**Background**
Rehabilitation clinics need a treadmill on which patients relearn to walk while a lift takes part of their weight. The therapist, or a walking frame, must have room on the belt beside the patient. Some patients arrive in wheelchairs. Clinic technicians have ordinary hand tools. We expect to sell 60 a year at a middle price for medical equipment. The maker is a small equipment firm with general metal, wood and plastics workshops, and the usual casting, moulding, coating, textile and electronics suppliers.

**Goals**
- Clear walking area at least 1.2 m wide and 1.2 m long, at most 360 mm above the floor.
- Belt speed 0.1 to 13 km/h, eight hours a day, with 250 kg on the belt.
- Lift for 200 kg that also reaches a patient lying on the floor, and a wheelchair 500 mm behind the machine. It must lower its load without mains power.
- A handrail on each side, adjustable under power from 700 to 1,400 mm above the belt. Each carries a leaning person of 100 kg, and a sideways push of 300 N when raised.
- A way up on foot at both ends, for 1,500 N. The edges beside the belt bear a foot with 1,000 N.
- Stops within reach of patient and therapist. The belt halts smoothly within 3 s from any speed.

**Constraints**
- Floor space 3.4 x 1.9 m, without the operator's display.
- Concrete ceiling 2.57 m above the floor, suitable for M10 anchors.
- All equipment together at most 320 kg.
- One 230 V, 16 A socket; 3 kW at most.
- Indoor use, wiped daily with disinfectant.
- IEC 60601-1 for electrical safety and ISO 10535 for the lift.
- Wearing parts replaceable with hand tools.

## Design

**What the loads ask for**

Three cases size the machine: 250 kg on the deck, 200 kg on the lift, and 100 kg on one handrail, possibly over a single support. At 60 a year I use cut and folded sheet, sawn tube, turned parts and routed plywood. Only the ceiling rail and the console shell get shaping tools of their own.

**People walk up; wheelchairs stay on the floor**

The belt's top is 320 mm up. A wheelchair slope of 1:12 would need 3.8 m at each end. Even using all of the 3.4 m floor length, a ramp could only flatten to about 20 degrees. So the ramps are for feet, at 24 degrees, and seated patients are lifted.

Each ramp is 18 mm film-faced plywood with routed grooves. A 30 x 70 mm aluminium beam carries its top edge. With 1,500 N in the middle of 1.4 m, the moment is 525 N m; over 6,700 mm³ that is 78 MPa. The ramps fold up on 8 mm pins, and a switch stops belt and columns when one is raised.

**A belt as wide as its roller spacing**

The belt is 1,460 mm wide on rollers 1,460 mm apart. Its edges run under side covers, which leave 1,376 mm clear. A V-guide on its back, running in grooves of the roller caps, keeps it on track. The rollers are 80 mm tubes, tapered toward their ends against bowing. Self-aligning bearings accept the bow of the fixed axles.

The deck is one 21 mm plywood board on four S355 tubes, 60 x 40 x 2 mm. If one tube takes all 2,500 N through its two middle cushions, the moment is 1,250 N x 521 mm. Over 4,900 mm³ that gives 133 MPa. It would sag about 8 mm, and the returning belt is 13 mm below.

**Torque at walking pace**

A hood in front would block a ramp, so the motor lies in a box below the front roller. Waxed polyester on film-faced wood drags about 0.2 x 2,500 = 500 N. At 13 km/h that takes 1.8 kW.

Driving the roller directly would need over 20 N m at 842 rpm. A ribbed belt from a 42 mm pulley to a 100 mm hub lets a 2 kW, 9.55 N m servo motor do it. After losses the roller has 22 N m; divided by 41 mm, that pulls 537 N. The servo also holds its torque at 15 rpm, which is 0.1 km/h.

**Handrails on four telescopic columns**

One column per side would be simpler. But 100 kg near the end of the rail, 772 mm out, would bend its 57 mm inner tube to 214 MPa, close to yield. Two columns, 1,020 mm apart, share the load.

A single sliding tube doesn't fit on the frame's cross channels either. With the rail at 700 mm, only about 760 mm of height remains for a closed column, while 700 mm of stroke plus some 130 mm of guidance needs 830. I therefore use tubes of 70, 63.5 and 57 mm with two strokes of 485 mm. The rail travels from 600 to 1,570 mm.

A person leaning on the rail's end, outside the columns, loads the nearer one with up to 1,410 N, so each screw set is rated for 1,500. Each column has a worm gearmotor of 5.25 N m at 80 rpm, or 44 W. Lifting 1,500 N at 8 mm/s takes 12 W, so the screws may waste 70 %. Geared for 120 rpm, the same motor would give 3.5 N m and lift only 1,000 N. The price is time: from 700 to 1,400 mm the rail takes 88 s instead of 58. The worm holds the load. Acetal rings and bushes guide the tubes, and shims take up the scatter of drawn tube.

**Lifting from the ceiling**

A floor gantry reaching half a metre behind this machine would exceed the 3.4 m. A ceiling rail leaves the floor free. It is a 60 x 124 mm aluminium extrusion, 3.7 m long, on two brackets 3.21 m apart. The trolley reaches 610 mm past the rear ramp.

The hoist winds a 35 mm strap. On the full coil, 200 kg needs 1,962 N x 37.6 mm = 74 N m. An 18 N m gearmotor through 22:100 teeth gives 82, or about 79 after losses. If the drive breaks, centrifugal pawls catch the spool.

Two batteries in the hoist spare it a ceiling supply. A button lowers the load past the board's motor bridge, and a hex key does so with flat batteries. The hoist hangs on a sway pin, so a slanting strap doesn't lift the trolley's wheels.

The spreader bar is a 32 x 2 mm tube in 42CrMo4. Half the load at 259 mm gives 254 N m, or 197 MPa across the hole for the tilt bolt. Bar and hooks are hardened and tempered after welding. Once they are painted, a slit foam sleeve, 8 mm thick, is glued round the bar; below the fork only its underside runs through.

**A frame of folded sheet**

Two 2.5 mm side channels, closed by 1.5 mm skins, stand on two cross channels that also house the column feet. The skins bulge only round the columns, which keeps the width to 1,680 mm. Frame parts are welded and powder coated. The hoist's shells are sintered nylon, because 60 a year don't pay for a mould.

**Stopping and wiring**

The stop loop takes in a button on each side, one on the console, a cordless pendant each for patient and therapist, and the ramp switches. The therapist's pendant hangs at the left of the vest until he or she clips it on. The inverter slows the belt at 1.5 m/s², so 3.61 m/s takes 2.4 s. Torque is removed and the brake falls in after 3 s.

Cables run in trunking along the side members, below the returning belt. The console's cable passes under the front ramp and up inside the pole.

**Assembly and service**

The frame is welded and coated first. Each column is built aside, shimmed and pushed up from below. Electrics follow, then deck and rollers with both belts already round them. The motor follows through a window under the front ramp. This window and a second one, behind the same cover, later open the way to motor, belt tensioner and boards. Covers, handrails and ramps finish the machine. The hoist is run into its rail before the end stops are fitted.

**Check against the brief**

- Walking area: met, 1,376 x 1,370 mm, 320 mm high.
- Floor space: met, about 3,025 x 1,680 mm.
- Speed with 250 kg: not shown yet, as the 7 % of spare pull rests on an assumed friction of 0.2. Belt friction and a full day's heating are to be measured before release; above 0.21 the machine needs a slicker deck or a stronger motor.
- Deck strength: met for a standing load by the tubes at 133 MPa, or 174 with the whole load over one middle cushion, against 355. A running step of about 2.5 times the weight would bring 435 MPa, and touch the returning belt, if one tube took it all over one middle cushion. How far the board spreads it is to be worked out, and the tubes stiffened if need be; then running impacts are to be tested.
- Lift of 200 kg: still unproven. The drive gives 79 against 74 N m, or 75 with spreader bar and harness, and friction at the strap's guide roller may use up those 5 %. It is to be tested; if it does, a stronger gearmotor must go in. The strap reaches the floor, and the wheelchair reach is met with 610 mm. Lowering without mains is provided.
- Handrail height: met, 600 to 1,570 mm.
- Handrail load of 100 kg: met by calculation along the whole rail. Right over a column, about 4 kg of rail and tube bring 981 N to 1,020, which a screw set for 1,000 would already miss. On the overhanging ends one column takes 1.257 x 981 = 1,230 N, or 1.394 x 981 = 1,370 at the outside of the bend, 912 mm out. With those 4 kg that is 1,410 N against its rated 1,500. The rail itself bends to 981 N x 402 mm / 2,160 mm³ = 183 MPa, against 355.
- Sideways push: only partly shown. At the outside of the bend one column takes 1.394 x 300 = 418 N, or about 120 MPa in its outer tube, against 235. To be tested are the 0.75 mm walls at the bush grooves, and the looseness at full height, as the inner tube's guides are then only 78 mm apart.
- Ramps: met by the beam at 78 MPa, or 92 across the 10 mm access hole nearest its middle, against 170. The plywood between beam and floor is to be tested, and so are the hinge leaves, estimated at 140 MPa. So is the grip: 24 degrees need a friction of 0.45, even on a wet film. If the grooves don't give it, the face needs a gritted coat.
- Foot on the edge: to be tested. At the cover's ends I estimate 185 MPa, and 1 mm of sag out of the 4 mm above the belt.
- Belt stop: met by calculation while the mains are on, 2.4 s. Missed if the mains fail at full speed: the belt then stops more harshly, at 3.5 m/s² or more and so within about 1 s, as the inverter's buffer gives only 330 J. Under 250 kg that lasts for just 330 / 500 = 0.66 m, while even 3.5 m/s² takes 1.9 m, so the belt then stops more harshly still. The buffer must grow until it carries the 1.5 m/s² ramp then too, which takes up to 500 N x 4.3 m = 2,150 J, or 6.5 times as much; room for it in the motor box is still to be found.
- Stops within reach: met for the patient by the pendant, and for a therapist on the belt by a second one. The side buttons alone would miss the therapist, as they are only 222 mm above the floor, 98 below his or her feet. The second pendant's reach is to be tested.
- Ceiling: met; rail and brackets take 132 mm, so the rail hangs about 2.44 m above the floor. The anchors are fitted on site and are to be tested there.
- Mass: met as drawn, as the pieces add up to about 283 kg. That leaves 37 for the changes still open, so the finished machine is to be weighed.
- Supply: to be measured. A 2 kW shaft and 600 W at 24 V leave 400 W for losses.
- Standards and resistance to disinfectant: to be tested.
- Hand-tool service: met for the belts, though both come out only once handrails, ramps, covers, tread plates and hinge leaves are off. Deck, lifting strap and batteries are held by screws. The roller bearings are pressed in and would need a puller or a press. Spare rollers therefore come with bearings fitted and are changed whole, which meets the need for them too.
- Volume: met by the chosen processes. Price: still to be costed, before tools are ordered.

Three hazards stay open. Under this ceiling the raised spreader bar clears the belt by only 1,781 mm in the middle and 1,705 at its ends, so taller patients have it at head height. That is why it wears its foam sleeve. The hooks still miss such padding: a cover must let the straps be hung over their tips and swing with the bar, and its shape is to be worked out. Trials must show how tall a patient can safely walk under the bar, and we must then ask you whether that limit will do. The console stand misses a safe footing: at about 8 kg, it tips under roughly 16 N of sideways push at screen height. Its stop button is therefore struck downward, and its plastic star base must give way to a steel foot bolted to the floor, once that is found to take anchors. And each ramp, about 18 kg with its fittings, is folded by hand; dampers must keep it from dropping on feet. That is missed so far: they have to brake roughly 60 N m over 127 degrees, and their place and fixings are to be worked out.

The model that follows doesn't have the larger buffer, the hooks' padding, the bolted foot and the dampers yet. All four must be in before we release the machine to you.

design.py (build123d, millimetres) builds the pieces and their assembly, and ends with product, the parts list, where each made piece names the folder of its shop programs. Its other words: bodies: what moves as one, the first standing still; joins: how the copies of a body hold; joints: a tree, each at 0 in the pose drawn; stops: copies that meet at the end of a range; couples: gears, screws, belts and cables; springs: their two ends; cables: drawn only; order: each copy with the way it comes from, and how far; show: about six seconds of the product at work; stands: false if it is held, hung or bolted down; mounted: what a wall, door or bench holds; carries: the load of its use; yearly: how many are made in a year; spec: the ratings, loads, sizes and flows of such a product; drives: what moves each axis; tools: tool points with their payload. Part 1 of 6:

FILE: design.py
"""Wide-belt gait treadmill with lifting handrails, two ramps, a console stand and a ceiling hoist.

x runs across the belt, y along it (the patient walks toward -y), z up from the floor.
"""
import math
from itertools import product as pairs

from build123d import *


# ---------------------------------------------------------------- running belt, rollers, deck
BELT_TOP, BELT_W, BELT_T = 320, 1460, 2
ROLLER_D, ROLLER_WALL, ROLLER_Y = 80, 2.5, 730
BELT_X, V_GUIDE_X = -14, -735  # the belt's edges lie under the covers, clear of the drive hub; a guide on its back keeps it there
V_GUIDE, V_GROOVE, V_ANGLE = (8, 5), (10, 6), 40  # width and depth of the guide K8, and of its groove in the rollers' caps
CROWN, CROWN_L = 1, 490  # a roller's ends taper by so much on the diameter, against its bow
TAKE_UP = 8  # each roller can be drawn out so far beyond where it gives a new belt 0.15 % of stretch
ROLLER_Z = BELT_TOP - BELT_T - ROLLER_D / 2
ROLLER_END = 721
CAP_T, CAP_RIM, CAP_SPIGOT, CAP_BORE, CAP_SEAT = 19, 27, 12, (45, 66), ROLLER_D - 2 * ROLLER_WALL + 0.4
ROLLER_BEARING = (25, 52, 18, 31)  # 2205-2RS, which takes 1.5 degrees of the axle's bow: bore, outside, width, inner ring
AXLE_SHIM = (25, 35, 1)  # DIN 988; none to three at each end make up the welded frame's width
BEARING_X = ROLLER_END + CAP_T - ROLLER_BEARING[2]
BEARING_GRIP, JOURNAL_GRIP = 0.02, 0.01  # outer rings sit in N7 seats, inner rings on k5
AXLE_D, AXLE_WALL, AXLE_COLLAR, AXLE_END, AXLE_END_D = 30, 2, 8, 790, 24.9
HUB_D, PULLEY_D, PULLEY_W, PULLEY_BOSS = 100, 42, 33.5, (44, 14)
RIBS, RIB_PITCH, RIB_DEPTH, RIB_TIP, RIB_ANGLE = 14, 2.34, 2, 0.5, 40  # ISO 9982 section PJ
DRIVE_BELT_T = 2
DECK_W, DECK_L, DECK_T, CUSHION = 1436, 1370, 21, (40, 6)
DECK_Z = BELT_TOP - BELT_T - DECK_T
DECK_SCREW_X, DECK_SINK, CUSHION_X = 700, 15.4, 235  # the heads lie under the covers and 1 below the face
BEARER, BEARER_WALL, BEARER_END, BEARER_Y = (60, 40), 2, 749, (-603, -201, 201, 603)
BEARER_TOP = DECK_Z - CUSHION[1]

# ---------------------------------------------------------------- frame
SIDE_X, SIDE_BOTTOM, SIDE_TOP, SIDE_END = 800, 200, 336, 769
SKIN_T, FRAME_T, PLATE_T, END_PLATE_T = 1.5, 2.5, 4, 8
EDGE_BREAK = 0.3  # brushed on the cut edges of the large sheet pieces and the ceiling rail before the coat; they are drawn square
WEB_X = 756
FLANGE_TOP = SIDE_TOP - PLATE_T
SCREW_X = (WEB_X + SIDE_X) / 2
COVER_SCREW_Y = (645, 758)
LUG, CLINCH_HOLE = (36, 23), 8.7  # the hole takes a clinch nut M6
APRON_BOTTOM, APRON_L, APRON_NOTCH, APRON_NOTCH_Z = 171, 66, (18, 16), 198
AXLE_NOTCH_Y, AXLE_STOP_Z, TAKE_UP_SLOT = 700, ROLLER_Z + 6, 15
LOOM_Z, LOOM_Y, GROMMET_D, LEAD_GROMMET_D = 222, 600, 20, 10
TRUNK, TRUNK_WALL, TRUNK_Y, TRUNK_Z, RISER_Y, RISER_Z = 20, 1.2, (20, 455), 216, 645, (232, 302)  # cable trunking on the webs
TRUNK_X = WEB_X - TRUNK / 2
REED, REED_NOSE, MAGNET = (5, 35), 16, (6, 3)  # the ramps' switches stand so far out of their plates
REED_AT, RAMP_MAGNET_Y, MAGNET_SEAT = (766, 302), 19, MAGNET[0] + 0.1
COLUMN_X, COLUMN_Y = 795, 510
POCKET_X, POCKET_FLAT, POCKET_ROOT, POCKET_IN = 840, 40, 85, 736
CHANNEL_W, CHANNEL_H, CHANNEL_TOP_END, CHANNEL_TIP = 100, 64, 807, 21
SHOE_SCREW_X, SHOE_SCREW_Z = (-17, 27), 153
WELD_NUT_HOLE = 10.5  # takes the collar of DIN 929 M8
CHANNEL_HOLE_X, WORM_Y = 625, 20
BOX_BOTTOM, BOX_TOP, BOX_DEPTH, BOX_T, BOX_LIP, BOX_END_T = 25, 209, 286, 1.5, 18, 2.5
BOX_HALF, RIB_H = 761, 50
BOX_NOTCH_GAP = 1  # round an end plate, so that the box seats on the side member
BOX_BACK = -COLUMN_Y - CHANNEL_W / 2
BOX_Y = BOX_BACK - BOX_DEPTH / 2
BOX_FLOOR, BOX_FRONT = BOX_BOTTOM + BOX_T, BOX_BACK - BOX_DEPTH
SERVICE_X, SERVICE_Z, SERVICE_LAP = [(-635, 320), (345, 640)], (34, 190), 16  # two windows under the front ramp; the right one passes the motor
SERVICE_SCREWS = [*pairs((-643, 332.5, 648), (55, 170)), (-300, 197), (50, 197)]
LID_T, LID_SCREWS = 1, list(pairs((-680, 0, 680), (-BOX_DEPTH / 2 + 11, BOX_DEPTH / 2 - 11)))
BAR_W, BAR_T, FOOT_X, FOOT_D, FOOT_H = 30, 8, 715, 10, 44
LEG, LEG_X, WHEEL_D, WHEEL_W = (40, 90), 560, 80, 22
REAR_FOOT_Y, WHEEL_Y, WHEEL_Z = -25, 30, 42  # the wheels bear once the front is lifted by 3 degrees
SLEEVE = (8.2, 12, 36)  # bore, outside, length; lets an M8 bolt clamp a hollow piece
LID_HALF, LID_STEP_Y, BELT_SLOT, LOOM_NOTCH = WEB_X - 1, -778, (718, -792, -645), (712, -612)
GUARD_Y, GUARD_TOP, GUARD_BAY = -782, (294, 304, 318), (704, 718, 11)  # top: middle, bays, cheeks; a bay goes round the hub
COVER_T, COVER_IN, COVER_LIP = 2, 688, 14
TREAD_IN, TREAD_HALF, TREAD_SCREW_X, TREAD_SCREW_Y = 704, 445, 788, (-400, -275, -90, 90, 275, 400)
COVER_TOP = SIDE_TOP + COVER_T
TRIM_SCREWS = [(735 if k % 2 else 789, 127 * k) for k in range(-3, 4)]  # zigzag along each cover
LEAF_T, LEAF_FROM, LEAF_CORNER, SEAM = COVER_TOP - FLANGE_TOP, (704, 636), 45, 0.5  # a hinge leaf lies flush in each end of a cover; it ends short of the deck's hanger
LEDGE_X, LEDGE_CORNER = COVER_IN + 6, 4  # beyond its seam a leaf runs on as a ledge, on which the cover's end lies
FINGER_GAP, FINGER_GUARD_Z = 3, 308  # beside the drive hub the lip follows the roller down
LENS_Y, LENS_Z, LENS_D = (-625, -495, -345, 0, 345, 495, 625), 329, 4.6
LENS_HOLE = 6.5  # the outer lenses stray by 1.4 from their holes' distance
HOOD_X, HOOD_Y, HOOD_W, HOOD_L, HOOD_H, HOOD_WALL = 732, 712, 30, 124, 26, 2.5
HOOD_SCREWS, LASER_SCREWS, LASER_Y, LASER = [(0, -50), (0, 50)], [(0, -9), (0, 9)], 700, (16, 28, 14)
DROP_X, DROP_Y, LASER_LEAD_Y = 743, BOX_BACK - 24, 676
SWITCH_CUT = (40, 22)

# ---------------------------------------------------------------- belt motor and electrics
MOTOR_X, MOTOR_Y, MOTOR_Z = 700, -667, 118  # on its flange
MOTOR_FLANGE, MOTOR_L, MOTOR_SHAFT, MOTOR_PILOT, MOTOR_PCD = (130, 12), 220, (22, 55), (110, 6), 145  # servo flange 130
MOTOR_PLUG_X, MOTOR_PLUG_L = (-110, -185), 26  # power with brake, and encoder
MOTOR_RAIL_X, MOTOR_PLATE, MOTOR_SLOT_Y = (555, FOOT_X - BAR_W), (535, -104, 84), (-80, 25)  # the plate's left, front and rear edge
MOTOR_SHIFT, JACK_BAY = (-45, 12), (102, -72)  # the centres come 11 closer to fit the drive belt, and part by 4.7 to take it up
SLIDE_BUSH = (8.2, 10, BAR_T + 0.2)  # the plate slides under its rear screws; the front ones clamp it
MOTOR_PLATE_X, MOTOR_PLATE_TOP = sum(MOTOR_RAIL_X) / 2, BOX_FLOOR + 2 * BAR_T
JACK_Y, JACK_Z, JACK_H, JACK_L = -794, 42, 25, 80  # backed off, the jack screw's head passes over the window's sill
KEY = (6, 40)  # DIN 6885
TRAY_X, TRAY_L, TRAY_W, TRAY_FOOT, TRAY_T, TRAY_TOP = -120, 1000, 200, 18, 1.5, 41
TRAY_SCREWS = [(x, s * (TRAY_W / 2 + 11)) for x, s in ((-470, -1), (470, -1), (-470, 1), (100, 1))]
UNITS = {  # x, y on the tray; length, width, height
    "Inverter": (390, 0, 170, 100, 130), "Contactor": (230, -50, 45, 75, 80),
    "Mains filter": (210, 55, 90, 50, 40), "Power supply": (30, -30, 215, 115, 50),
    "Link buffer": (30, 64, 210, 64, 90), "Stop timer": (-165, 50, 110, 90, 23)}
UNIT_SCREWS = [(x + s * (length / 2 + 6), y) for x, y, length, *_ in UNITS.values() for s in (-1, 1)]
BOARD_T, STANDOFF_L = 1.6, 8
MOTOR_BOARD, HOIST_BOARD, CONTROL_BOARD, BOARD_MARGIN = (84, 60), (110, 60), (100, 70), 4
MOTOR_BOARDS_AT, CONTROL_BOARD_AT = [(-430, -50), (-430, 50), (-300, -50), (-300, 50)], (-165, -40)
MOTOR_PLUGS = {"supply": (-20, -23), "motor": (20, -23), "bus": (-25, 25), "signals": (0, 25)}
HOIST_PLUGS = {**MOTOR_PLUGS, "brake": (24, 25), "battery": (-48, -23), "handset": (-63, 11), "down": (-63, -6)}
HOIST_BOARD_MIDDLE = ((MOTOR_BOARD[0] - HOIST_BOARD[0]) / 2, 0)  # a motor board's layout, with a wing for the main relay
CONTROL_PLUGS = {"supply": (-32, -28), "stop": (-12, -29), "coil": (4, -29), "inverter": (26, -29), "ramps": (43, 8),
                 "bus": (-30, 29), "console": (-10, 29), "steps": (10, 29), "lasers": (30, 29), "fan": (43, -8), "timer": (13, -29)}
INLET_AT, INLET_CUT, EARTH_AT, COVER_EARTH_AT, GLAND_AT = (-665, 85), (32, 50), (-615, 85), (-600, 110), (-685, 70)
VENT_X, VENT_W, VENT_PITCH, VENTS, VENT_Z = 400, 7, 16, 8, 85
FAN_X, FAN, FAN_PITCH = -400, (80, 80, 25), 71.5

# ---------------------------------------------------------------- columns and handrails
TUBE_D, TUBE_WALL = (70, 63.5, 57), 1.5
RAIL_LOW, RAIL_STROKE, RAIL_RAISED = 600, 970, 370
STAGE = RAIL_STROKE / 2
SHOE_Z = SIDE_BOTTOM - FRAME_T
SHOE_W, SHOE_H, SHOE_IN, SHOE_OUT = CHANNEL_W - 2 * FRAME_T - 0.6, CHANNEL_H, 43, 41
RAIL_D, RAIL_WALL, RAIL_END, RAIL_BEND, RAIL_DROP = 40, 2, 912, 140, 188
POST_D, POST_H, POST_Y, TOP_PLATE_T, TOP_SCREW_Y = 25, 34, 46, 6, 14
COLUMN_H = BELT_TOP + RAIL_LOW - RAIL_D / 2 - POST_H - TOP_PLATE_T - SHOE_Z  # closed
LIP, BUSH_L, GLIDE_L, GLIDE_PLAY, BUSH_PLAY = 3, 30, 16, 0.25, 0.4  # the powder coat takes 0.14 of a bush's play
# The drawn tubes stray by 0.3. Each is measured, and gets none to two layers of shim under its slit glide ring and round its slit bush
SHIM_T, GLIDE_RING, GLIDE_RING_Z, LAND_PLAY, BUSH_SHIM_Z, BUSH_SLIT = 0.1, (8, 1.5), 5, 0.7, (-26.8, -0.3), 2
BUSH_SEAT = [d - 2 * TUBE_WALL + 0.6 for d in TUBE_D[:2]]
BEAD, BEAD_Z, BEAD_GROOVE = 0.7, 27, 4  # the bead that snaps a bush into its tube, on the diameter
SEAT_H, SPINDLE_BEARING = 18, (10, 30, 14, 17.7)  # double-row angular contact 3200
HOME_AT, HOME_SEAT = (20, -20), MAGNET[0] - 0.1  # a reed switch in the seat finds a magnet in the middle plug
SPINDLE_D, SPINDLE_LEAD, DRIVE_HEX = (12, 24), 3, 7  # Tr12x3 and Tr24x3
LOWER_NUT, UPPER_NUT = (32, 20, 56), (31, 58, 88)  # outside, from, to with the column closed
MIDDLE_PLUG_Z, INNER_PLUG_Z, PLUG_L = LOWER_NUT[1] + LIP, UPPER_NUT[1], (33, 36)
PIN_D, PIN_Z, PIN_L = 4, 24, (18, 16)
STRIP, STRIP_FROM, STRIP_L = (6, 1.2), 2, 600
STRIP_Y = math.sqrt((TUBE_D[0] / 2 - TUBE_WALL) ** 2 - (STRIP[0] / 2) ** 2)
NOTCH_W, NOTCH_Y = STRIP[0] + 0.6, STRIP_Y - STRIP[1] - 0.3
GEARMOTOR_LUGS = [(28, 0), (-28, 0), (0, -28)]
WORM_Z, CAN_END = -27, -135
TUBE_FROM = (0, MIDDLE_PLUG_Z + GLIDE_L, INNER_PLUG_Z + GLIDE_L)
TUBE_L = tuple(COLUMN_H - (3 - k) * LIP - z for k, z in enumerate(TUBE_FROM))

# ---------------------------------------------------------------- ramps: x across, y down the slope from the hinge, z off the face
HINGE_Y, HINGE_Z, RAMP_SLOPE, RAMP_FOLD = 788, 328, 24, 127
KNUCKLE_D, KNUCKLE_L, HINGE_PIN_D = 16, 26, 8
KNUCKLE_X = [COVER_IN + k * (KNUCKLE_L + 1) for k in range(4)]
HINGE_GRIP = KNUCKLE_X[3] + KNUCKLE_L - KNUCKLE_X[0] + 0.4
HINGE_X = KNUCKLE_X[0] + HINGE_GRIP / 2 - 0.2
RAMP_PLATE_T, RAMP_PLATE_L, RAMP_T, RAMP_NOTCH = 5, 195, 18, 13.5
RAMP_FACE = KNUCKLE_D / 2 - RAMP_PLATE_T
RAMP_HALF, RAMP_TONGUE, RAMP_EAR = 737, (680, -22), (794, 12, 208, 272)
NIP_BAR, NIP_Y, NIP_SHIFT, NIP_SLOT = (1370, 38, 8), -16, (-4, 14), 5  # set 7 off the belt, wherever the roller stands
NIP_SCREWS = [(260 * k + 130, 8) for k in range(-3, 3)]
BEAM, BEAM_WALL, BEAM_Y, BEAM_END, CLEAT_T = (30, 70), 2, 60, 695, 6  # carries the ramp's top edge from hinge to hinge
BEAM_SCREWS, BEAM_ACCESS = [(224 * k + 112, BEAM_Y) for k in range(-3, 3)], 10
TOE_H, TOE_ANGLE = 11, 30
TOE_L = TOE_H / math.tan(math.radians(TOE_ANGLE))
RAMP_L = (HINGE_Z + (RAMP_FACE - RAMP_T) * math.cos(math.radians(RAMP_SLOPE))) / math.sin(math.radians(RAMP_SLOPE)) + TOE_L
GROOVES, GROOVE_FIRST, GROOVE_PITCH, GROOVE_W, GROOVE_DEPTH, GROOVE_L = 18, 48, 42, 10, 2, 1372
RAMP_SLOT = (732, 110, 36, 140)  # centre, width, length
RAMP_BOLTS = [(699, 26), (778, 26), (778, 104), (699, 182), (778, 182)]
CLEAT_BOLTS = RAMP_BOLTS[::3]
OPTION_HOLE_D = 12
OPTION_HOLES = [(s * 556 + x, y0 + y) for s in (-1, 1) for y0 in (97, 622) for x, y in ((0, 0), (-31, 56), (31, 56))]
HANDLE_Y, HANDLE_L, HANDLE_SCREWS, HANDLE_PILOT = 570, 160, [(-30, -60), (-30, 60)], 15.5
RAMP_PILOTS = [(s * (RAMP_HALF + x), HANDLE_Y + y) for s in (-1, 1) for x, y in HANDLE_SCREWS] + NIP_SCREWS + BEAM_SCREWS
COVER_END = HINGE_Y - (KNUCKLE_D / 2 + (COVER_TOP - HINGE_Z) * math.sin(math.radians(RAMP_FOLD - RAMP_SLOPE - 90))) / math.cos(math.radians(RAMP_FOLD - RAMP_SLOPE - 90))

# ---------------------------------------------------------------- console stand
STAND_AT, STAND_TURN, STAR_R, STAR_TURN, STAR_HUB = (-992, -1210), 35, 290, 17, (60, 35, 88)
POLE_D, POLE_WALL, POLE_FROM, POLE_TO, POLE_BOLT_Z = 32, 1.5, 48, 1070, (40, 190)
POLE_SCREW_Z, POLE_SCREW_L = 70, 20
CONSOLE_Z, CONSOLE_DEPTH, CONSOLE_WALL, CONSOLE_DRAFT, BACK_T = 836, 46, 3, 3, 1.5
CONSOLE_SIDE = [(104, 0, 16), (134, 112, 400), (188, 210, 30), (188, 503, 10)]  # half width, height, corner radius
CONSOLE_CROWN, RIM_GAP = 514, 0.3  # the back plate seats on the bosses
RIVET_FLANGE = 1.5
POLE_NOTCH = (POLE_D + 2, POLE_D + RIVET_FLANGE + 1)
WINDOW, WINDOW_Z, PANEL_PC, VESA = (236, 152), 360, (262, 178, 28), 75
BOSS_D, BOSS_AT = 16, [(-160, 476), (160, 476), (-80, 40), (80, 40)]
CRADLE_AT, CRADLE, CRADLE_PITCH = (95, 215), (64, 100, 32), 70  # on the console's back
STATION_AT, STATION, STATION_PITCH, MUSHROOM = (105, 450), (44, 50, 46), 30, (40, 28)  # its head is struck from above, just behind the console's top edge
RECEIVER_AT, RECEIVER, RECEIVER_PITCH = (-100, 215), (70, 50, 22), 50  # inside the console

# ---------------------------------------------------------------- ceiling rail and trolley
TRACK_Z, TRACK_W, TRACK_H, TRACK_FROM, TRACK_L = 2440, 60, 124, -1450, 3700  # it reaches a wheelchair behind the rear ramp
TRACK_WALL, TRACK_LIP, TRACK_ROOF, TRACK_SLOT, TRACK_ROOM = 3, 6, 8, 17.5, 48
BRACKET, BRACKET_Y, BRACKET_SCREW_Y, ANCHOR_Y = (60, 140, 8), (90, 3300), 18, 52
END_STOP_IN, END_STOP_Z, BUFFER_D = 40, 22, 24
BLOCK, BLOCK_Z, WHEELBASE, GUIDE_BASE = (20, 150, 25), 10, 76, 128
TROLLEY_WHEEL_D, TROLLEY_BEARING, GUIDE_BEARING = 34, (8, 22, 7, 12.5), (5, 16, 5, 8.5)  # 608 and 625
TROLLEY_AXLE_D, TROLLEY_AXLE_Z = 12, TRACK_LIP + TROLLEY_WHEEL_D / 2
SWAY_Z, SWAY, SWAY_PIN_D = -17, 20, 10  # the hoist swings sideways on a pin just under the rail, so that a slanted strap lifts no wheel
STEM_D, STEM_COLLAR, STEM_TOP, STEM_SLOT = 26, (34, 4), 11, 10.4  # the top is measured from the pin
EYE_D, EYE_T, EYE_Z, EYE_FLAT, EYE_NECK, EYE_SHANK, EYE_THREAD = 22, 10, (-10, 12), 14.5, 14, TROLLEY_AXLE_D, (10, 14)  # the trolley's eye bolt

# ---------------------------------------------------------------- hoist, about the middle of its dark band
HOIST_Y, HOIST_Z = 50, 2336
SHELL_HALF, SHELL_FULLNESS, SHELL_WALL, SHELL_FLAT, BAND_H = (128, 130), 3.2, 3, 114, 9
UPPER_ROWS = [(4.5, 1), (19, 0.988), (34, 0.945), (47, 0.86), (57, 0.72), (62, 0.54)]  # height, share of the widest plan
LOWER_ROWS = [(-4.5, 1), (-20, 0.988), (-36, 0.945), (-50, 0.86), (-61, 0.72), (-66, 0.54)]
CHASSIS_TOP, CHASSIS_BOTTOM = UPPER_ROWS[-1][0] - SHELL_WALL, LOWER_ROWS[-1][0] + SHELL_WALL
CHASSIS_T, CHASSIS_IN, CHASSIS_HALF, CHASSIS_TOP_T = 4, 31, 52, 6
CHASSIS_OUT = CHASSIS_IN + CHASSIS_T
UPPER_SCREWS, LOWER_SCREWS = [(-36, 0), (36, 0)], list(pairs((-34, 34), (-47, 47)))
MODULE, SPOOL_TEETH, PINION_TEETH, GEAR_W, BACKLASH = 1, 100, 22, 10, 0.1
SPOOL_X, PINION_ANGLE, SPOOL_L, CORE_D, COIL_D = 20, 160, 60, 40, 74
SPOOL_TURN = PINION_ANGLE + 11.5 * 360 / SPOOL_TEETH  # in mesh, with the coil's end where the strap leaves it
STRAP_T, STRAP_TURNS, ANCHOR_R, ANCHOR_Z = 1.1, 14, 20.6, (21, 38)  # three turns stay on with all paid out
HEM_L, HEM_RAMP = 107, 10
SPOOL_BEARING, STRAP_W = (20, 32, 7, 23.8), 35  # 6804
PINION_AT = (SPOOL_X + MODULE * (SPOOL_TEETH + PINION_TEETH) / 2 * math.cos(math.radians(PINION_ANGLE)), MODULE * (SPOOL_TEETH + PINION_TEETH) / 2 * math.sin(math.radians(PINION_ANGLE)))
PINION_SHAFT, PINION_W, PINION_KEY, KEY_DEPTH, HOLLOW = 14, 12, (5, 28), 3, (22, 54.2)  # in the gearmotor's hollow output
PAWL_R, PAWL_T, PAWL_PIN, PAWL_EYE, PAWL_SWING = 30, 5, (8, 12), (8.2, 15), 16  # two pawls of the overspeed catch
PAWL_TIP, PAWL_NECK, PAWL_TAIL, PAWL_BELLY = (32, 36), 23, -31, (34, 50)  # angles from the pin; tip and neck with the pawl swung out
CHEEK_D, CHEEK_T, PAWL_PIN_SEAT = 78, 3.4, PAWL_PIN[0] - 0.03  # the pawls lie between two soft cheeks of the spool, which grip both ends of their pins
PAWL_SPRING, PAWL_SPRING_AT, PAWL_SPRING_SEAT = (0.2, 3.2, 10, 13.5), (-20, 18.8, 29), 3.5  # wire, outside, coils, free; angle, from, to
CATCH_R, CATCH_T, CATCH_TEETH, CATCH_TOOTH, CATCH_FIRST = (40, 44, 51), 10, 18, (2, 9), 4  # tips, pockets, outside; a tooth's tip and root, and the first one's face, in degrees
CATCH_EAR_R, CATCH_EAR_D, CATCH_EARS = 53, 11, (40, 140, 215, 320)
HOIST_WORM, CRANK_KEY, LOWERING_AT, LOWERING_CUT = (-36, -31), 5, (-52, 0), (22, 30)  # emergency lowering by hex key and by button
GEARHEAD, HOIST_CAN, HOIST_BRAKE = (62, 50), (63, 30, 140), (42, -66, -42)  # diameter and length; diameter, from and to along the worm
HOIST_LUGS = [(38 * math.cos(math.radians(a)), 38 * math.sin(math.radians(a))) for a in (35, 145, 200)]
GUIDE_ROLLER, NEEDLE_BEARING, PIN_END, SHAFT_END = (18, 37), (10, 14, 15), 8, 12  # HK1015
GUIDE_PIN_AT, GUIDE_PIN_D = (-(GUIDE_ROLLER[0] + STRAP_T) / 2, -52), NEEDLE_BEARING[0]
ROLLER_SPACER = (10.2, 15, CHASSIS_IN - GUIDE_ROLLER[1] / 2 - 0.3)
BATTERY, BATTERY_STRAP, BATTERY_SCREWS = (98, 47, 70), (116, 1.5, 52), list(pairs((-47, 47), (-46, 46)))
BATTERY_TAB, TAB_AT, FUSE_HOLDER = (5, 1, 4), (19, 11), (14, 12, 12)
LIMIT_AT, LIMIT_PITCH, LIMIT_BODY, LIMIT_SPACER = (14, -51), 9.5, (10, 20, 6.4), 13
LIMIT_ROLLER_D, LIMIT_GAP = 4.8, 0.65  # its roller stands so far off the strap, and the hem presses it in by 1.5
END_SWITCH_AT, END_ROLLER_ANGLE, SLACK_SWITCH_AT, SLACK_RUN = (-38, 12), 128, (-38, -12), 11  # one roller rides on the coil, one on the strap so far above the guide roller
LIMIT_SCREWS, STRAP_SWITCH_SCREWS = ([(x, z + s * LIMIT_PITCH / 2) for x, z in places for s in (-1, 1)] for places in ([LIMIT_AT], [END_SWITCH_AT, SLACK_SWITCH_AT]))
PANEL_HALF, PANEL_T, LAMP_AT, LAMP_WINDOW = (76, 38), 2, (-22, 14, 10), (78, 22)  # lamps: height, pitch across, pitch up
DISPLAY, DISPLAY_Z = (44, 11), 26
CORD_AT, STRAP_SLOT, STRAP_COLLAR = (0, 46), (10, STRAP_W + 10), (28, 62, 2.5)
STRAP_OUT = (85, 2230)

# ---------------------------------------------------------------- spreader bar and harness
BAR_Z, BAR_TILT, BAR_D, BAR_WALL = 2098, 9, 32, 2
BAR_MIDDLE, BAR_BEND, BAR_ANGLE, BAR_LEG = 80, 250, 34, 66
HOOK_D, HOOK_R, HOOK_SHANK, HOOK_ANGLES, HOOK_BACK, BAR_PLUG = 10, 20, 12, (150, 85), 4, (4, 10)
FORK_T, FORK_IN, FORK_W, FORK_WEB = 6, SLEEVE[2] / 2, 30, 24
LINK_Z, LINK_EYE = FORK_WEB + FORK_T + 1, 29
SWIVEL_D, SWIVEL_BUSH_D, THRUST_T = 12, 14, 1.5
SWIVEL_HEAD, SWIVEL_THREAD, CASTLE, CASTLE_PIN = (20, 4), (10, 12), (16, 5, 8), (2.5, 14)  # nut DIN 937 M10: across, hexagon, overall
SWIVEL_SHOULDER = 1 + FORK_T + THRUST_T
CASTLE_PIN_Z = SWIVEL_SHOULDER + 2 + CASTLE[1] + 1.4
BAR_WASHER = (12.2, 20, 1.6)
BAR_PAD = (48, 45)  # outside; so far to each side of the tilt bolt it leaves room for fork and link
VEST, VEST_R, VEST_Z, PAD_T, WEB_T, VEST_SEAM = (380, 250), 60, (1200, 1485), 4, 2, 45
FLAP_END, FLAP_LAP, FLAP_CORNERS, ARMHOLE_DEPTH = 82, 130, (60, 100), 95
VEST_BELT_Z, VEST_BELT_W, BINDING_W, BUCKLE, BUCKLE_BAR = (1283, 1351), 40, 14, (64, 8, 12), 7  # a buckle is 8 wider than its webbing
CUFF, CUFF_R, CUFF_X, CUFF_Z, CUFF_LAP = (200, 196), 70, 103, (1045, 1150), 26  # a cuff's depth and width; it opens at the side
SEWN_TAIL, FREE_TAIL, ADJUSTER_Y = 24, 80, 60  # a shoulder strap is set by a buckle so far above the vest
LEG_STRAP_W, LEG_STRAP_END, SHOULDER_W, LOOP_L = 35, 890, 25, 260
EYE_W, STITCHED, SEAM_GAP, LOOP_FROM = HOOK_D + 0.4, (28, 280), 0.8, 66  # a shoulder strap's legs are stitched together below its eye
HANDSET_X, PENDANT_Y, PENDANT = 35, 35, (44, 56, 18)

UP, DOWN, RIGHT, LEFT, BACK, FRONT = (0, 0, 1), (0, 0, -1), (1, 0, 0), (-1, 0, 0), (0, 1, 0), (0, -1, 0)
STANDING = (Align.CENTER, Align.CENTER, Align.MIN)
HANGING = (Align.CENTER, Align.CENTER, Align.MAX)
CUT = Mode.SUBTRACT
PITCH = {2.5: 0.45, 3: 0.5, 4: 0.7, 5: 0.8, 6: 1, 8: 1.25, 10: 1.5, 12: 1.75}
CLEAR = {2.5: 2.9, 3: 3.4, 4: 4.5, 5: 5.5, 6: 6.6, 8: 9, 10: 11, 12: 13.5}
PILOT = {2.9: 2.2, 4: 2.8, 4.2: 3.2}
SUNK, DRILL_POINT = 2.24, 0.3  # an ISO 10642 head and a drill's point, in diameters


# ================================================================ sketch helpers
def sin(angle):
    return math.sin(math.radians(angle))


def cos(angle):
    return math.cos(math.radians(angle))


def polar(radius, angle):
    return radius * cos(angle), radius * sin(angle)


def at(point, z=UP, x=None):
    """A place whose z axis points along z."""
    return Plane(origin=point, x_dir=x or (BACK if abs(Vector(z).normalized().X) > 0.9 else RIGHT), z_dir=z).location


def outline(*points):
    """A face through points (x, y); a third number rounds that corner."""
    spots, ends, edges = [Vector(*p[:2]) for p in points], [], []
    for k, (p, here) in enumerate(zip(points, spots)):
        a, b = (spots[k - 1] - here).normalized(), (spots[(k + 1) % len(spots)] - here).normalized()
        half, radius = a.get_angle(b) / 2, p[2] if len(p) > 2 else 0
        run = radius * cos(half) / sin(half)
        ends.append((here + a * run, radius and here + (a + b).normalized() * (radius / sin(half) - radius), here + b * run))
    for (_, _, last), (first, middle, following) in zip(ends[-1:] + ends, ends):
        if (first - last).length > 1e-6:
            edges.append(Edge.make_line(last, first))
        if isinstance(middle, Vector):
            edges.append(Edge.make_three_point_arc(first, middle, following))
    face = Face(Wire(edges))
    return face if face.normal_at().Z > 0 else -face


def folded(points, thickness, radius=None):
    """The section of a folded sheet that lies left of the line through points; a third number is that bend's inside radius."""
    spots = [Vector(*p[:2]) for p in points]
    ways = [(b - a).normalized() for a, b in zip(spots, spots[1:])]
    near, far = [], []
    for p, here, a, b in zip(points, spots, ways[:1] + ways, ways + ways[-1:]):
        left = Vector(-a.Y - b.Y, a.X + b.X) * (thickness / (1 + a.dot(b)))
        inside, turn = p[2] if len(p) > 2 else radius or thickness, a.cross(b).Z
        radii = (0, 0) if abs(turn) < 1e-9 else (inside + thickness, inside) if turn > 0 else (inside, inside + thickness)
        near.append((here.X, here.Y, radii[0]))
        far.append((here.X + left.X, here.Y + left.Y, radii[1]))
    return outline(*near, *far[::-1])


def turned(*points):
    """The half section of a turned piece through points (diameter, z); a third number chamfers that corner."""
    spots, corners = [Vector(p[0] / 2, 0, p[1]) for p in points], []
    for k, (p, here) in enumerate(zip(points, spots)):
        around = (spots[k - 1], spots[(k + 1) % len(spots)])
        corners += [here + (other - here).normalized() * p[2] for other in around] if len(p) > 2 else [here]
    return Face(Wire.make_polygon(corners))


def rib_grooves(diameter, middle):
    """The points of a ribbed pulley's rim, in rising z."""
    mouth = RIB_TIP / 2 + RIB_DEPTH * math.tan(math.radians(RIB_ANGLE / 2))
    root = diameter - 2 * RIB_DEPTH
    centres = [middle + (k - (RIBS - 1) / 2) * RIB_PITCH for k in range(RIBS)]
    return [p for z in centres for p in ((diameter, z - mouth), (root, z - RIB_TIP / 2), (root, z + RIB_TIP / 2), (diameter, z + mouth))]


def vee(width, depth):
    """The corners (across, down) of a V-guide or its groove."""
    tip = width / 2 - depth * math.tan(math.radians(V_ANGLE / 2))
    return [(-width / 2, 0), (-tip, depth), (tip, depth), (width / 2, 0)]


def gear(teeth):
    """An involute spur gear of 20 degrees with a tooth on +x."""
    pitch = MODULE * teeth / 2
    base, root, tip = pitch * cos(20), pitch - 1.25 * MODULE, pitch + MODULE
    involute = lambda r: math.tan(a := math.acos(min(base / r, 1))) - a
    half = lambda r: math.degrees((math.pi * MODULE / 2 - BACKLASH) / (2 * pitch) + involute(pitch) - involute(r))
    spot = lambda r, a: Vector(r * cos(a), r * sin(a))
    edges, step = [], 360 / teeth
    for a in (k * step for k in range(teeth)):
        rising, falling = ([spot(r, a + s * half(r)) for r in (root, pitch, tip)[::-s]] for s in (-1, 1))
        edges += [Edge.make_three_point_arc(*rising), Edge.make_line(rising[-1], falling[0]), Edge.make_three_point_arc(*falling),
                  Edge.make_line(falling[-1], spot(root, a + step - half(root)))]
    return Face(Wire(edges))


def belt_loop(first, second, grow):
    """The outline round two wheels (x, y, radius), grown by a belt's thickness."""
    a, b = Vector(*first[:2]), Vector(*second[:2])
    ra, rb, way = first[2] + grow, second[2] + grow, (b - a).normalized()
    left, right = (way.rotate(Axis.Z, s * math.degrees(math.acos((ra - rb) / (b - a).length))) for s in (1, -1))
    return Face(Wire([Edge.make_three_point_arc(a + left * ra, a - way * ra, a + right * ra), Edge.make_line(a + right * ra, b + right * rb),
                      Edge.make_three_point_arc(b + right * rb, b + way * rb, b + left * rb), Edge.make_line(b + left * rb, a + left * ra)]))


def board_holes(size, centre=(0, 0)):
    return [(centre[0] + sx * (size[0] / 2 - BOARD_MARGIN), centre[1] + sy * (size[1] / 2 - BOARD_MARGIN)) for sx, sy in pairs((-1, 1), repeat=2)]


def pocket_line(side_x, centre):
    """The corners of a column pocket in plan, in rising y."""
    out = side_x + POCKET_X - SIDE_X
    return [(side_x, centre - POCKET_ROOT), (out, centre - POCKET_FLAT), (out, centre + POCKET_FLAT), (side_x, centre + POCKET_ROOT)]


def leaf_seam(grow=0.0):
    """The corners of a hinge leaf's edge toward the cover, in plan at the rear right, from the outside in."""
    x, y = (v - grow for v in LEAF_FROM)
    return [(SIDE_X, y), (x, y, LEAF_CORNER + grow), (x, COVER_END)]


def switch_place():
    """On the slant of the right front pocket, in the side skin's coordinates."""
    (x0, y0), (x1, y1) = pocket_line(0, -COLUMN_Y)[:2]
    return at(((x0 + x1) / 2, (y0 + y1) / 2, LOOM_Z - SIDE_BOTTOM), (y1 - y0, x0 - x1, 0), (x1 - x0, y1 - y0, 0))


CLINCH_AT = [(SCREW_X, s * COVER_SCREW_Y[0]) for s in (-1, 1)] + [(TREAD_SCREW_X, y) for y in TREAD_SCREW_Y]
PLATE_SCREWS = [(x, MOTOR_Y + y) for y in MOTOR_SLOT_Y for x in MOTOR_RAIL_X]
FLANGE_SCREWS = [polar(MOTOR_PCD / 2, 45 + 90 * k) for k in range(4)]
TRAY_STANDOFFS = [p for c in MOTOR_BOARDS_AT for p in board_holes(MOTOR_BOARD, c)] + board_holes(CONTROL_BOARD, CONTROL_BOARD_AT)


# ================================================================ welded frame
def make_side_member():
    """The channel behind the skin."""
    width, height = SIDE_X - SKIN_T - WEB_X, FLANGE_TOP - SIDE_BOTTOM
    with BuildPart() as member:
        extrude(Plane.XZ * folded([(width, height), (0, height), (0, 0), (width, 0)], FRAME_T), SIDE_END, both=True)
        with Locations(*[(0, y, z) for y in (-COLUMN_Y, COLUMN_Y) for z in (0, height)]):  # the columns pass both flanges
            Box(3 * width, TUBE_D[0] + 4, 6 * FRAME_T, mode=CUT)
        seat = ROLLER_Z - AXLE_END_D / 2 - SIDE_BOTTOM
        reach = ROLLER_Y + TAKE_UP + AXLE_END_D / 2
        for s in (-1, 1):  # the axles lie in these notches, whose outer edges end the take-up
            notch = outline((s * AXLE_NOTCH_Y, seat), (s * reach, seat), (s * reach, AXLE_STOP_Z - SIDE_BOTTOM), (s * (SIDE_END + 1), AXLE_STOP_Z - SIDE_BOTTOM),
                            (s * (SIDE_END + 1), 2 * height), (s * AXLE_NOTCH_Y, 2 * height))
            extrude(Plane.YZ * notch, 2 * width, both=True, mode=CUT)
        with Locations(*[at((0, y, LOOM_Z - SIDE_BOTTOM), RIGHT) for y in (-LOOM_Y, 0, LOOM_Y)]):
            Hole(GROMMET_D / 2, 2 * FRAME_T)
        with Locations(*[(x - WEB_X, y, height) for x, y in CLINCH_AT]):
            Hole(CLINCH_HOLE / 2, 2 * FRAME_T)
        with Locations(*[(SCREW_X - WEB_X, y, height) for y in BEARER_Y]):  # over the floating nuts
            Hole(CLEAR[10] / 2, 2 * FRAME_T)
        with Locations(*[(x - WEB_X, y, height) for x, y in TRIM_SCREWS if x > WEB_X]):  # under the tips of the cover's screws
            Hole(CLEAR[6] / 2, 2 * FRAME_T)
    return member.part


def make_side_skin(switch=False):
    """The blue outer face with its two column pockets; origin on its lower edge."""
    drop = SIDE_BOTTOM - APRON_BOTTOM
    with BuildPart() as skin:
        line = [(0, -SIDE_END), *pocket_line(0, -COLUMN_Y), *pocket_line(0, COLUMN_Y), (0, SIDE_END)]
        extrude(Pos(0, 0, -drop) * folded(line, SKIN_T), SIDE_TOP - APRON_BOTTOM)
        Box(4 * (POCKET_X - SIDE_X), 2 * (SIDE_END - APRON_L), drop, align=HANGING, mode=CUT)
        with Locations(*[(0, s * SIDE_END, 0) for s in (-1, 1)]):
            with Locations((0, 0, FLANGE_TOP - SIDE_BOTTOM)):  # under the hinge leaves
                Box(4 * SKIN_T, 2 * (SIDE_END - LEAF_FROM[1] + SEAM), LEAF_T, align=STANDING, mode=CUT)
            with Locations((0, 0, APRON_NOTCH_Z - SIDE_BOTTOM)):
                Box(4 * SKIN_T, 2 * APRON_NOTCH[0], APRON_NOTCH[1], mode=CUT)
        with Locations(at((0, 0, LOOM_Z - SIDE_BOTTOM), RIGHT)):
            Hole(16.2 / 2, 2 * SKIN_T)
        if switch:
            with Locations(switch_place()):
                Box(*SWITCH_CUT, 4 * SKIN_T, mode=CUT)
    return skin.part


def make_switch_skin():
    return make_side_skin(switch=True)


def make_end_plate(switch=False):
    """Closes a side member and takes the pull of a take-up bolt; origin on its inner face at floor level."""
    with BuildPart() as plate:
        with BuildSketch(Plane.XZ):
            with Locations((0, (APRON_BOTTOM + FLANGE_TOP) / 2)):
                RectangleRounded(SIDE_X - WEB_X, FLANGE_TOP - APRON_BOTTOM, 1)
            with Locations((0, ROLLER_Z)):
                SlotOverall(TAKE_UP_SLOT, CLEAR[10], mode=CUT)
        extrude(amount=-END_PLATE_T)
        if switch:
            with Locations(at((REED_AT[0] - SCREW_X, 0, REED_AT[1]), BACK)):
                Hole(REED[0] / 2)
    return plate.part


def make_switch_plate():
    """The end plate that holds a ramp's switch.."""
    return make_end_plate(switch=True)


def make_end_lug():
    """Takes the screw through the hinge leaf."""
    with BuildPart() as lug:
        extrude(outline((-LUG[0] / 2, 0), (-LUG[0] / 2, -LUG[1], 4), (LUG[0] / 2, -LUG[1], 4), (LUG[0] / 2, 0)), -END_PLATE_T)
        with Locations((0, COVER_SCREW_Y[1] - SIDE_END)):
            Hole(6 / 2)
    return lug.part


def make_pocket_plate():
    """Holds a column at the top of its pocket, and bears the cover there."""
    inner, edge, out = POCKET_IN - COLUMN_X, SIDE_X - SKIN_T - COLUMN_X, POCKET_X - SKIN_T - COLUMN_X
    with BuildPart() as plate:
        extrude(outline((inner, -62, 6), (edge, -62, 6), (out, -34, 6), (out, 34, 6), (edge, 62, 6), (inner, 62, 6)), PLATE_T)
        Hole((TUBE_D[0] + 0.8) / 2)
    return plate.part


def make_cross_channel():
    """Joins the side members under the belt and houses the feet of two columns; origin in the middle of its top."""
    half, shoulder = CHANNEL_W / 2, 3 * FRAME_T
    with BuildPart() as channel:
        extrude(Plane.YZ * folded([(half, -CHANNEL_H), (half, 0), (-half, 0), (-half, -CHANNEL_H)], FRAME_T), POCKET_X, both=True)
        for s in (-1, 1):
            corner = outline((s * CHANNEL_TOP_END, 1), (s * CHANNEL_TOP_END, -shoulder), (s * POCKET_X, CHANNEL_TIP - CHANNEL_H), (s * POCKET_X, 1))
            extrude(Plane.XZ * corner, CHANNEL_W, both=True, mode=CUT)
        with BuildSketch():
            with Locations((-COLUMN_X - 50, 0), (COLUMN_X + 50, 0)):
                SlotCenterToCenter(100, TUBE_D[0] + 8)
            with Locations((-CHANNEL_HOLE_X, -WORM_Y), (CHANNEL_HOLE_X, WORM_Y)):
                Circle(GROMMET_D / 2)
        extrude(amount=-FRAME_T, mode=CUT)
        with Locations(*[at((s * (COLUMN_X + x), 0, SHOE_SCREW_Z - SIDE_BOTTOM), BACK) for s in (-1, 1) for x in SHOE_SCREW_X]):
            Hole(CLEAR[8] / 2)
    return channel.part


def make_motor_box():
    """The trough under the front roller, with motor and electrics; origin in the middle of its underside."""
    half, height = BOX_DEPTH / 2, BOX_TOP - BOX_BOTTOM
    wall = lambda side, x, z: at((x, side * half, z - BOX_BOTTOM), BACK)
    with BuildPart() as box:
        line = [(BOX_LIP - half, height), (-half, height), (-half, 0), (half, 0), (half, height), (half - BOX_LIP, height)]
        extrude(Plane.YZ * folded(line, BOX_T), BOX_HALF, both=True)
        with Locations(*[(s * BOX_HALF, half, SIDE_BOTTOM - BOX_BOTTOM) for s in (-1, 1)]):  # round the side members
            Box(2 * (BOX_HALF - LID_HALF), 3 * BOX_LIP, height, align=STANDING, mode=CUT)
        with BuildSketch(Plane.XZ.offset(-half)):  # vents, fan, inlet and earth stud in the rear wall
            with Locations((VENT_X, VENT_Z - BOX_BOTTOM)), GridLocations(VENT_PITCH, 0, VENTS, 1):
                Rectangle(VENT_W, 70)
            with Locations((FAN_X, VENT_Z - BOX_BOTTOM)):
                with GridLocations(VENT_W + 4, 0, 6, 1):
                    Rectangle(VENT_W, 56)
                with GridLocations(FAN_PITCH, FAN_PITCH, 2, 2):
                    Circle(CLEAR[4] / 2)
            with Locations((INLET_AT[0], INLET_AT[1] - BOX_BOTTOM)):
                Rectangle(*INLET_CUT)
            with Locations((EARTH_AT[0], EARTH_AT[1] - BOX_BOTTOM)):
                Circle(CLEAR[5] / 2)
        extrude(amount=BOX_T, mode=CUT)
        with BuildSketch(Plane.XZ.offset(half)):  # service windows and gland in the front wall
            for left, right in SERVICE_X:
                with Locations(((left + right) / 2, sum(SERVICE_Z) / 2 - BOX_BOTTOM)):
                    RectangleRounded(right - left, SERVICE_Z[1] - SERVICE_Z[0], 8)
            with Locations((GLAND_AT[0], GLAND_AT[1] - BOX_BOTTOM)):
                Circle(12.2 / 2)
        extrude(amount=-BOX_T, mode=CUT)
        with Locations((-FOOT_X, 0, 0), (FOOT_X, 0, 0), *[(x, y - BOX_Y, 0) for x, y in PLATE_SCREWS]):
            Hole(CLEAR[FOOT_D] / 2, 2 * BOX_T)
        with Locations(*[(TRAY_X + x, y, 0) for x, y in TRAY_SCREWS], *[(x, y, height) for x, y in LID_SCREWS], *[wall(-1, *p) for p in SERVICE_SCREWS]):
            Hole(PILOT[4.2] / 2, 2 * BOX_T)
    return box.part


def make_service_cover():
    """With the front ramp folded up, it opens the way to boards, inverter, motor and jack screw."""
    left, right = SERVICE_X[0][0] - SERVICE_LAP, SERVICE_X[1][1] + SERVICE_LAP
    low, high = BOX_FLOOR + 2 * BOX_T, SERVICE_Z[1] + SERVICE_LAP - 1
    with BuildPart() as cover:
        extrude(Plane.YZ.offset(left) * folded([(-12, low), (0, low), (0, high)], LID_T), right - left)
        with Locations(*[at((x, 0, z), BACK) for x, z in SERVICE_SCREWS]):
            Hole(CLEAR[4] / 2, 2 * LID_T)
        with Locations(at((COVER_EARTH_AT[0], 0, COVER_EARTH_AT[1]), BACK)):
            Hole(CLEAR[5] / 2, 2 * LID_T)
    return cover.part


def make_box_end():
    """Stands under a side member, notched round its end plate; origin at floor level, x along the belt."""
    inner, outer, floor, bend = BOX_NOTCH_GAP - SIDE_END, -SIDE_END - END_PLATE_T - BOX_NOTCH_GAP, APRON_BOTTOM - BOX_NOTCH_GAP, 2 * BOX_T
    with BuildPart() as end:
        extrude(outline((BOX_FRONT, BOX_BOTTOM, bend), (BOX_BACK, BOX_BOTTOM, bend), (BOX_BACK, SIDE_BOTTOM), (inner, SIDE_BOTTOM), (inner, floor),
                        (outer, floor), (outer, BOX_TOP), (BOX_FRONT, BOX_TOP, bend)), BOX_END_T)
    return end.part


def make_foot_rib():
    """Stands beside a front foot's rail and leads its load into both walls of the box."""
    half, relief = BOX_DEPTH / 2 - BOX_T, 2 * BOX_T
    with BuildPart() as rib:
        extrude(outline((relief - half, 0), (half - relief, 0), (half, relief), (half, RIB_H), (-half, RIB_H), (-half, relief)), FRAME_T)
    return rib.part

def make_base_rail():
    """A flat bar across the box's floor, for a foot or for the motor plate.."""
    with BuildPart() as rail:
        Box(BAR_W, BOX_DEPTH - 4 * BOX_T, BAR_T, align=STANDING)
        Hole(FOOT_D / 2)
        with Locations(*[(0, MOTOR_Y - BOX_Y + y) for y in MOTOR_SLOT_Y]):
            Hole(8 / 2)
    return rail.part


def make_jack_bar():
    """Stands between the motor's rails and carries the jack screw.."""
    with BuildPart() as bar:
        Box(MOTOR_RAIL_X[1] - MOTOR_RAIL_X[0] - BAR_W, BAR_T, JACK_H, align=STANDING)
        with Locations(at((0, 0, JACK_Z - BOX_FLOOR), BACK)):
            Hole(8 / 2)
    return bar.part


def make_leg():
    """Reaches from wall to wall of the rear cross channel.."""
    with BuildPart() as leg:
        with BuildSketch():
            RectangleRounded(*LEG, 2 * BEARER_WALL)
            RectangleRounded(*[size - 2 * BEARER_WALL for size in LEG], BEARER_WALL, mode=CUT)
        extrude(amount=SHOE_Z - BOX_BOTTOM - BAR_T)
        with Locations(at((0, WHEEL_Y, WHEEL_Z - BOX_BOTTOM - BAR_T), RIGHT)):
            Hole(8.2 / 2)
    return leg.part


def make_foot_plate():
    with BuildPart() as plate:
        with BuildSketch():
            RectangleRounded(LEG[0], LEG[1] + 10, 4)
        extrude(amount=BAR_T)
        with Locations((0, REAR_FOOT_Y)):
            Hole(FOOT_D / 2)
    return plate.part


def make_box_lid():
    """Keeps the belt's dust out of the box; a slot passes the drive belt, and two notches well behind it the looms. Origin on the belt's middle."""
    (slot, start, end), (notch, edge), front, back = BELT_SLOT, LOOM_NOTCH, BOX_FRONT + 1, BOX_BACK - 1
    half = [(BOX_HALF - 1, front, 3), (BOX_HALF - 1, LID_STEP_Y), (LID_HALF, LID_STEP_Y), (LID_HALF, edge, 3), (notch, edge, 6), (notch, back, 3)]
    with BuildPart() as lid:
        with BuildSketch():
            add(outline(*half, *[(-x, *rest) for x, *rest in half[::-1]]))
            add(outline((slot, start, 4), (LID_HALF, start), (LID_HALF, end), (slot, end, 4)), mode=CUT)
            with Locations(*[(x, BOX_Y + y) for x, y in LID_SCREWS]):
                Circle(CLEAR[4] / 2, mode=CUT)
        extrude(amount=LID_T)
    return lid.part


def make_belt_guard():
    """Stands on the lid and keeps fingers from the drive roller and its belt."""
    (start, end, depth), (low, high, cheek) = GUARD_BAY, [z - BOX_TOP - LID_T for z in GUARD_TOP]
    half = [(WEB_X + 0.5, LID_STEP_Y - GUARD_Y), (WEB_X + 0.5, -depth), (end, -depth), (start, 0)]
    with BuildPart() as guard:
        extrude(folded(half + [(-x, y) for x, y in half[::-1]], BOX_T), high)
        with BuildSketch(Plane.XZ), Locations((0, high)):  # the ramp's tongue swings through here
            RectangleRounded(2 * (COVER_IN + 2), 2 * (high - low), 4)
        extrude(amount=BOX_T, mode=CUT)
        with BuildSketch(Plane.XY.offset(high)):  # the cheeks close the gap under the hinges
            with Locations(*[(s * (half[0][0] + BOX_T / 2), half[0][1]) for s in (-1, 1)]):
                Rectangle(BOX_T, depth, align=(Align.CENTER, Align.MAX))
        extrude(amount=cheek - high)
    return guard.part


def make_trunking(length):
    """Origin in the middle of one end; its lid is drawn shut."""
    with BuildPart() as trunk:
        with BuildSketch():
            Rectangle(TRUNK, TRUNK)
            Rectangle(TRUNK - 2 * TRUNK_WALL, TRUNK - 2 * TRUNK_WALL, mode=CUT)
        extrude(amount=length)
    return trunk.part


# ================================================================ belt drive
def make_tube(diameter, wall, length):
    with BuildPart() as tube:
        with BuildSketch():
            Circle(diameter / 2)
            Circle(diameter / 2 - wall, mode=CUT)
        extrude(amount=length)
    return tube.part


def make_roller_tube():
    """Crowned, and trued inside for its caps in the same chucking."""
    length, bore, end, depth = 2 * ROLLER_END, ROLLER_D - 2 * ROLLER_WALL, ROLLER_D - CROWN, CAP_SPIGOT + 1
    half = [(bore, depth), (CAP_SEAT, depth), (CAP_SEAT, 0), (end, 0), (ROLLER_D, CROWN_L)]
    with BuildPart() as tube:
        revolve(turned(*half, *[(d, length - z) for d, z in half[::-1]]))
    return tube.part


def make_axle_tube():
    return make_tube(AXLE_D, AXLE_WALL, 2 * (BEARING_X - AXLE_COLLAR))


def make_cap(diameter, rim, mouth):
    """Closes a roller and holds its bearing; rim: the points of its outside, and mouth: its bore beyond the bearing. Origin on the tube's end."""
    (throat, hollow), spigot, seat, floor = CAP_BORE, CAP_SEAT - 0.05, ROLLER_BEARING[1] - BEARING_GRIP, BEARING_X - ROLLER_END
    with BuildPart() as cap:
        revolve(turned((throat, -4), (hollow, -4), (hollow, -CAP_SPIGOT), (spigot, -CAP_SPIGOT, 1), (spigot, 0), (diameter, 0, 0.3), *rim,
                       (mouth, rim[-1][1], 0.5), (mouth, CAP_T), (seat, CAP_T, 0.8), (seat, floor), (throat, floor)))
    return cap.part


def make_roller_cap():
    """Grooved for the running belt's guide."""
    outside = ROLLER_D - CROWN
    groove = [(outside - 2 * down, -V_GUIDE_X - ROLLER_END + across) for across, down in vee(*V_GROOVE)]
    return make_cap(outside, [*groove, (outside, CAP_RIM, 0.5)], ROLLER_BEARING[1] + 4)


def make_drive_hub():
    """The drive roller's cap with the ribbed pulley on it."""
    return make_cap(HUB_D, [*rib_grooves(HUB_D, PULLEY_W / 2), (HUB_D, PULLEY_W, 0.3)], ROLLER_D + 4)


def make_journal():
    """An axle's end; origin on the bearing's shoulder."""
    seat, spigot, end = ROLLER_BEARING[0] + JOURNAL_GRIP, AXLE_D - 2 * AXLE_WALL - 0.3, AXLE_END - BEARING_X
    with BuildPart() as journal:
        revolve(turned((0, -AXLE_COLLAR - 25), (spigot, -AXLE_COLLAR - 25, 1), (spigot, -AXLE_COLLAR), (AXLE_D, -AXLE_COLLAR), (AXLE_D, 0, 0.3),
                       (seat, 0), (seat, ROLLER_BEARING[2]), (AXLE_END_D, ROLLER_BEARING[2] + 1), (AXLE_END_D, end, 1), (0, end)))
        with Locations(at((0, 0, SCREW_X - BEARING_X), BACK)):
            Hole(10 / 2)
    return journal.part


def make_axle_spacer():
    bore, length = ROLLER_BEARING[0] + 0.3, WEB_X - ROLLER_END - CAP_T - AXLE_SHIM[2] - 0.4
    with BuildPart() as spacer:
        revolve(turned((bore, 0, 0.5), (AXLE_D, 0, 0.5), (AXLE_D, length, 0.5), (bore, length, 0.5)))
    return spacer.part


def make_motor_pulley():
    """Origin on the inner edge of its ribs."""
    bore, (boss, length) = MOTOR_SHAFT[0], PULLEY_BOSS
    with BuildPart() as pulley:
        revolve(turned((bore, -length, 0.5), (boss, -length, 1), (boss, -2, 0.5), (PULLEY_D, -2), *rib_grooves(PULLEY_D, PULLEY_W / 2),
                       (PULLEY_D, PULLEY_W, 0.3), (bore, PULLEY_W, 0.5)))
        Box(bore / 2 + 2.8, KEY[0], 100, align=(Align.MIN, Align.CENTER, Align.CENTER), mode=CUT)
        with Locations(at((boss / 2, 0, -length / 2 - 1), RIGHT)):
            Hole(5 / 2, boss / 4)
    return pulley.part
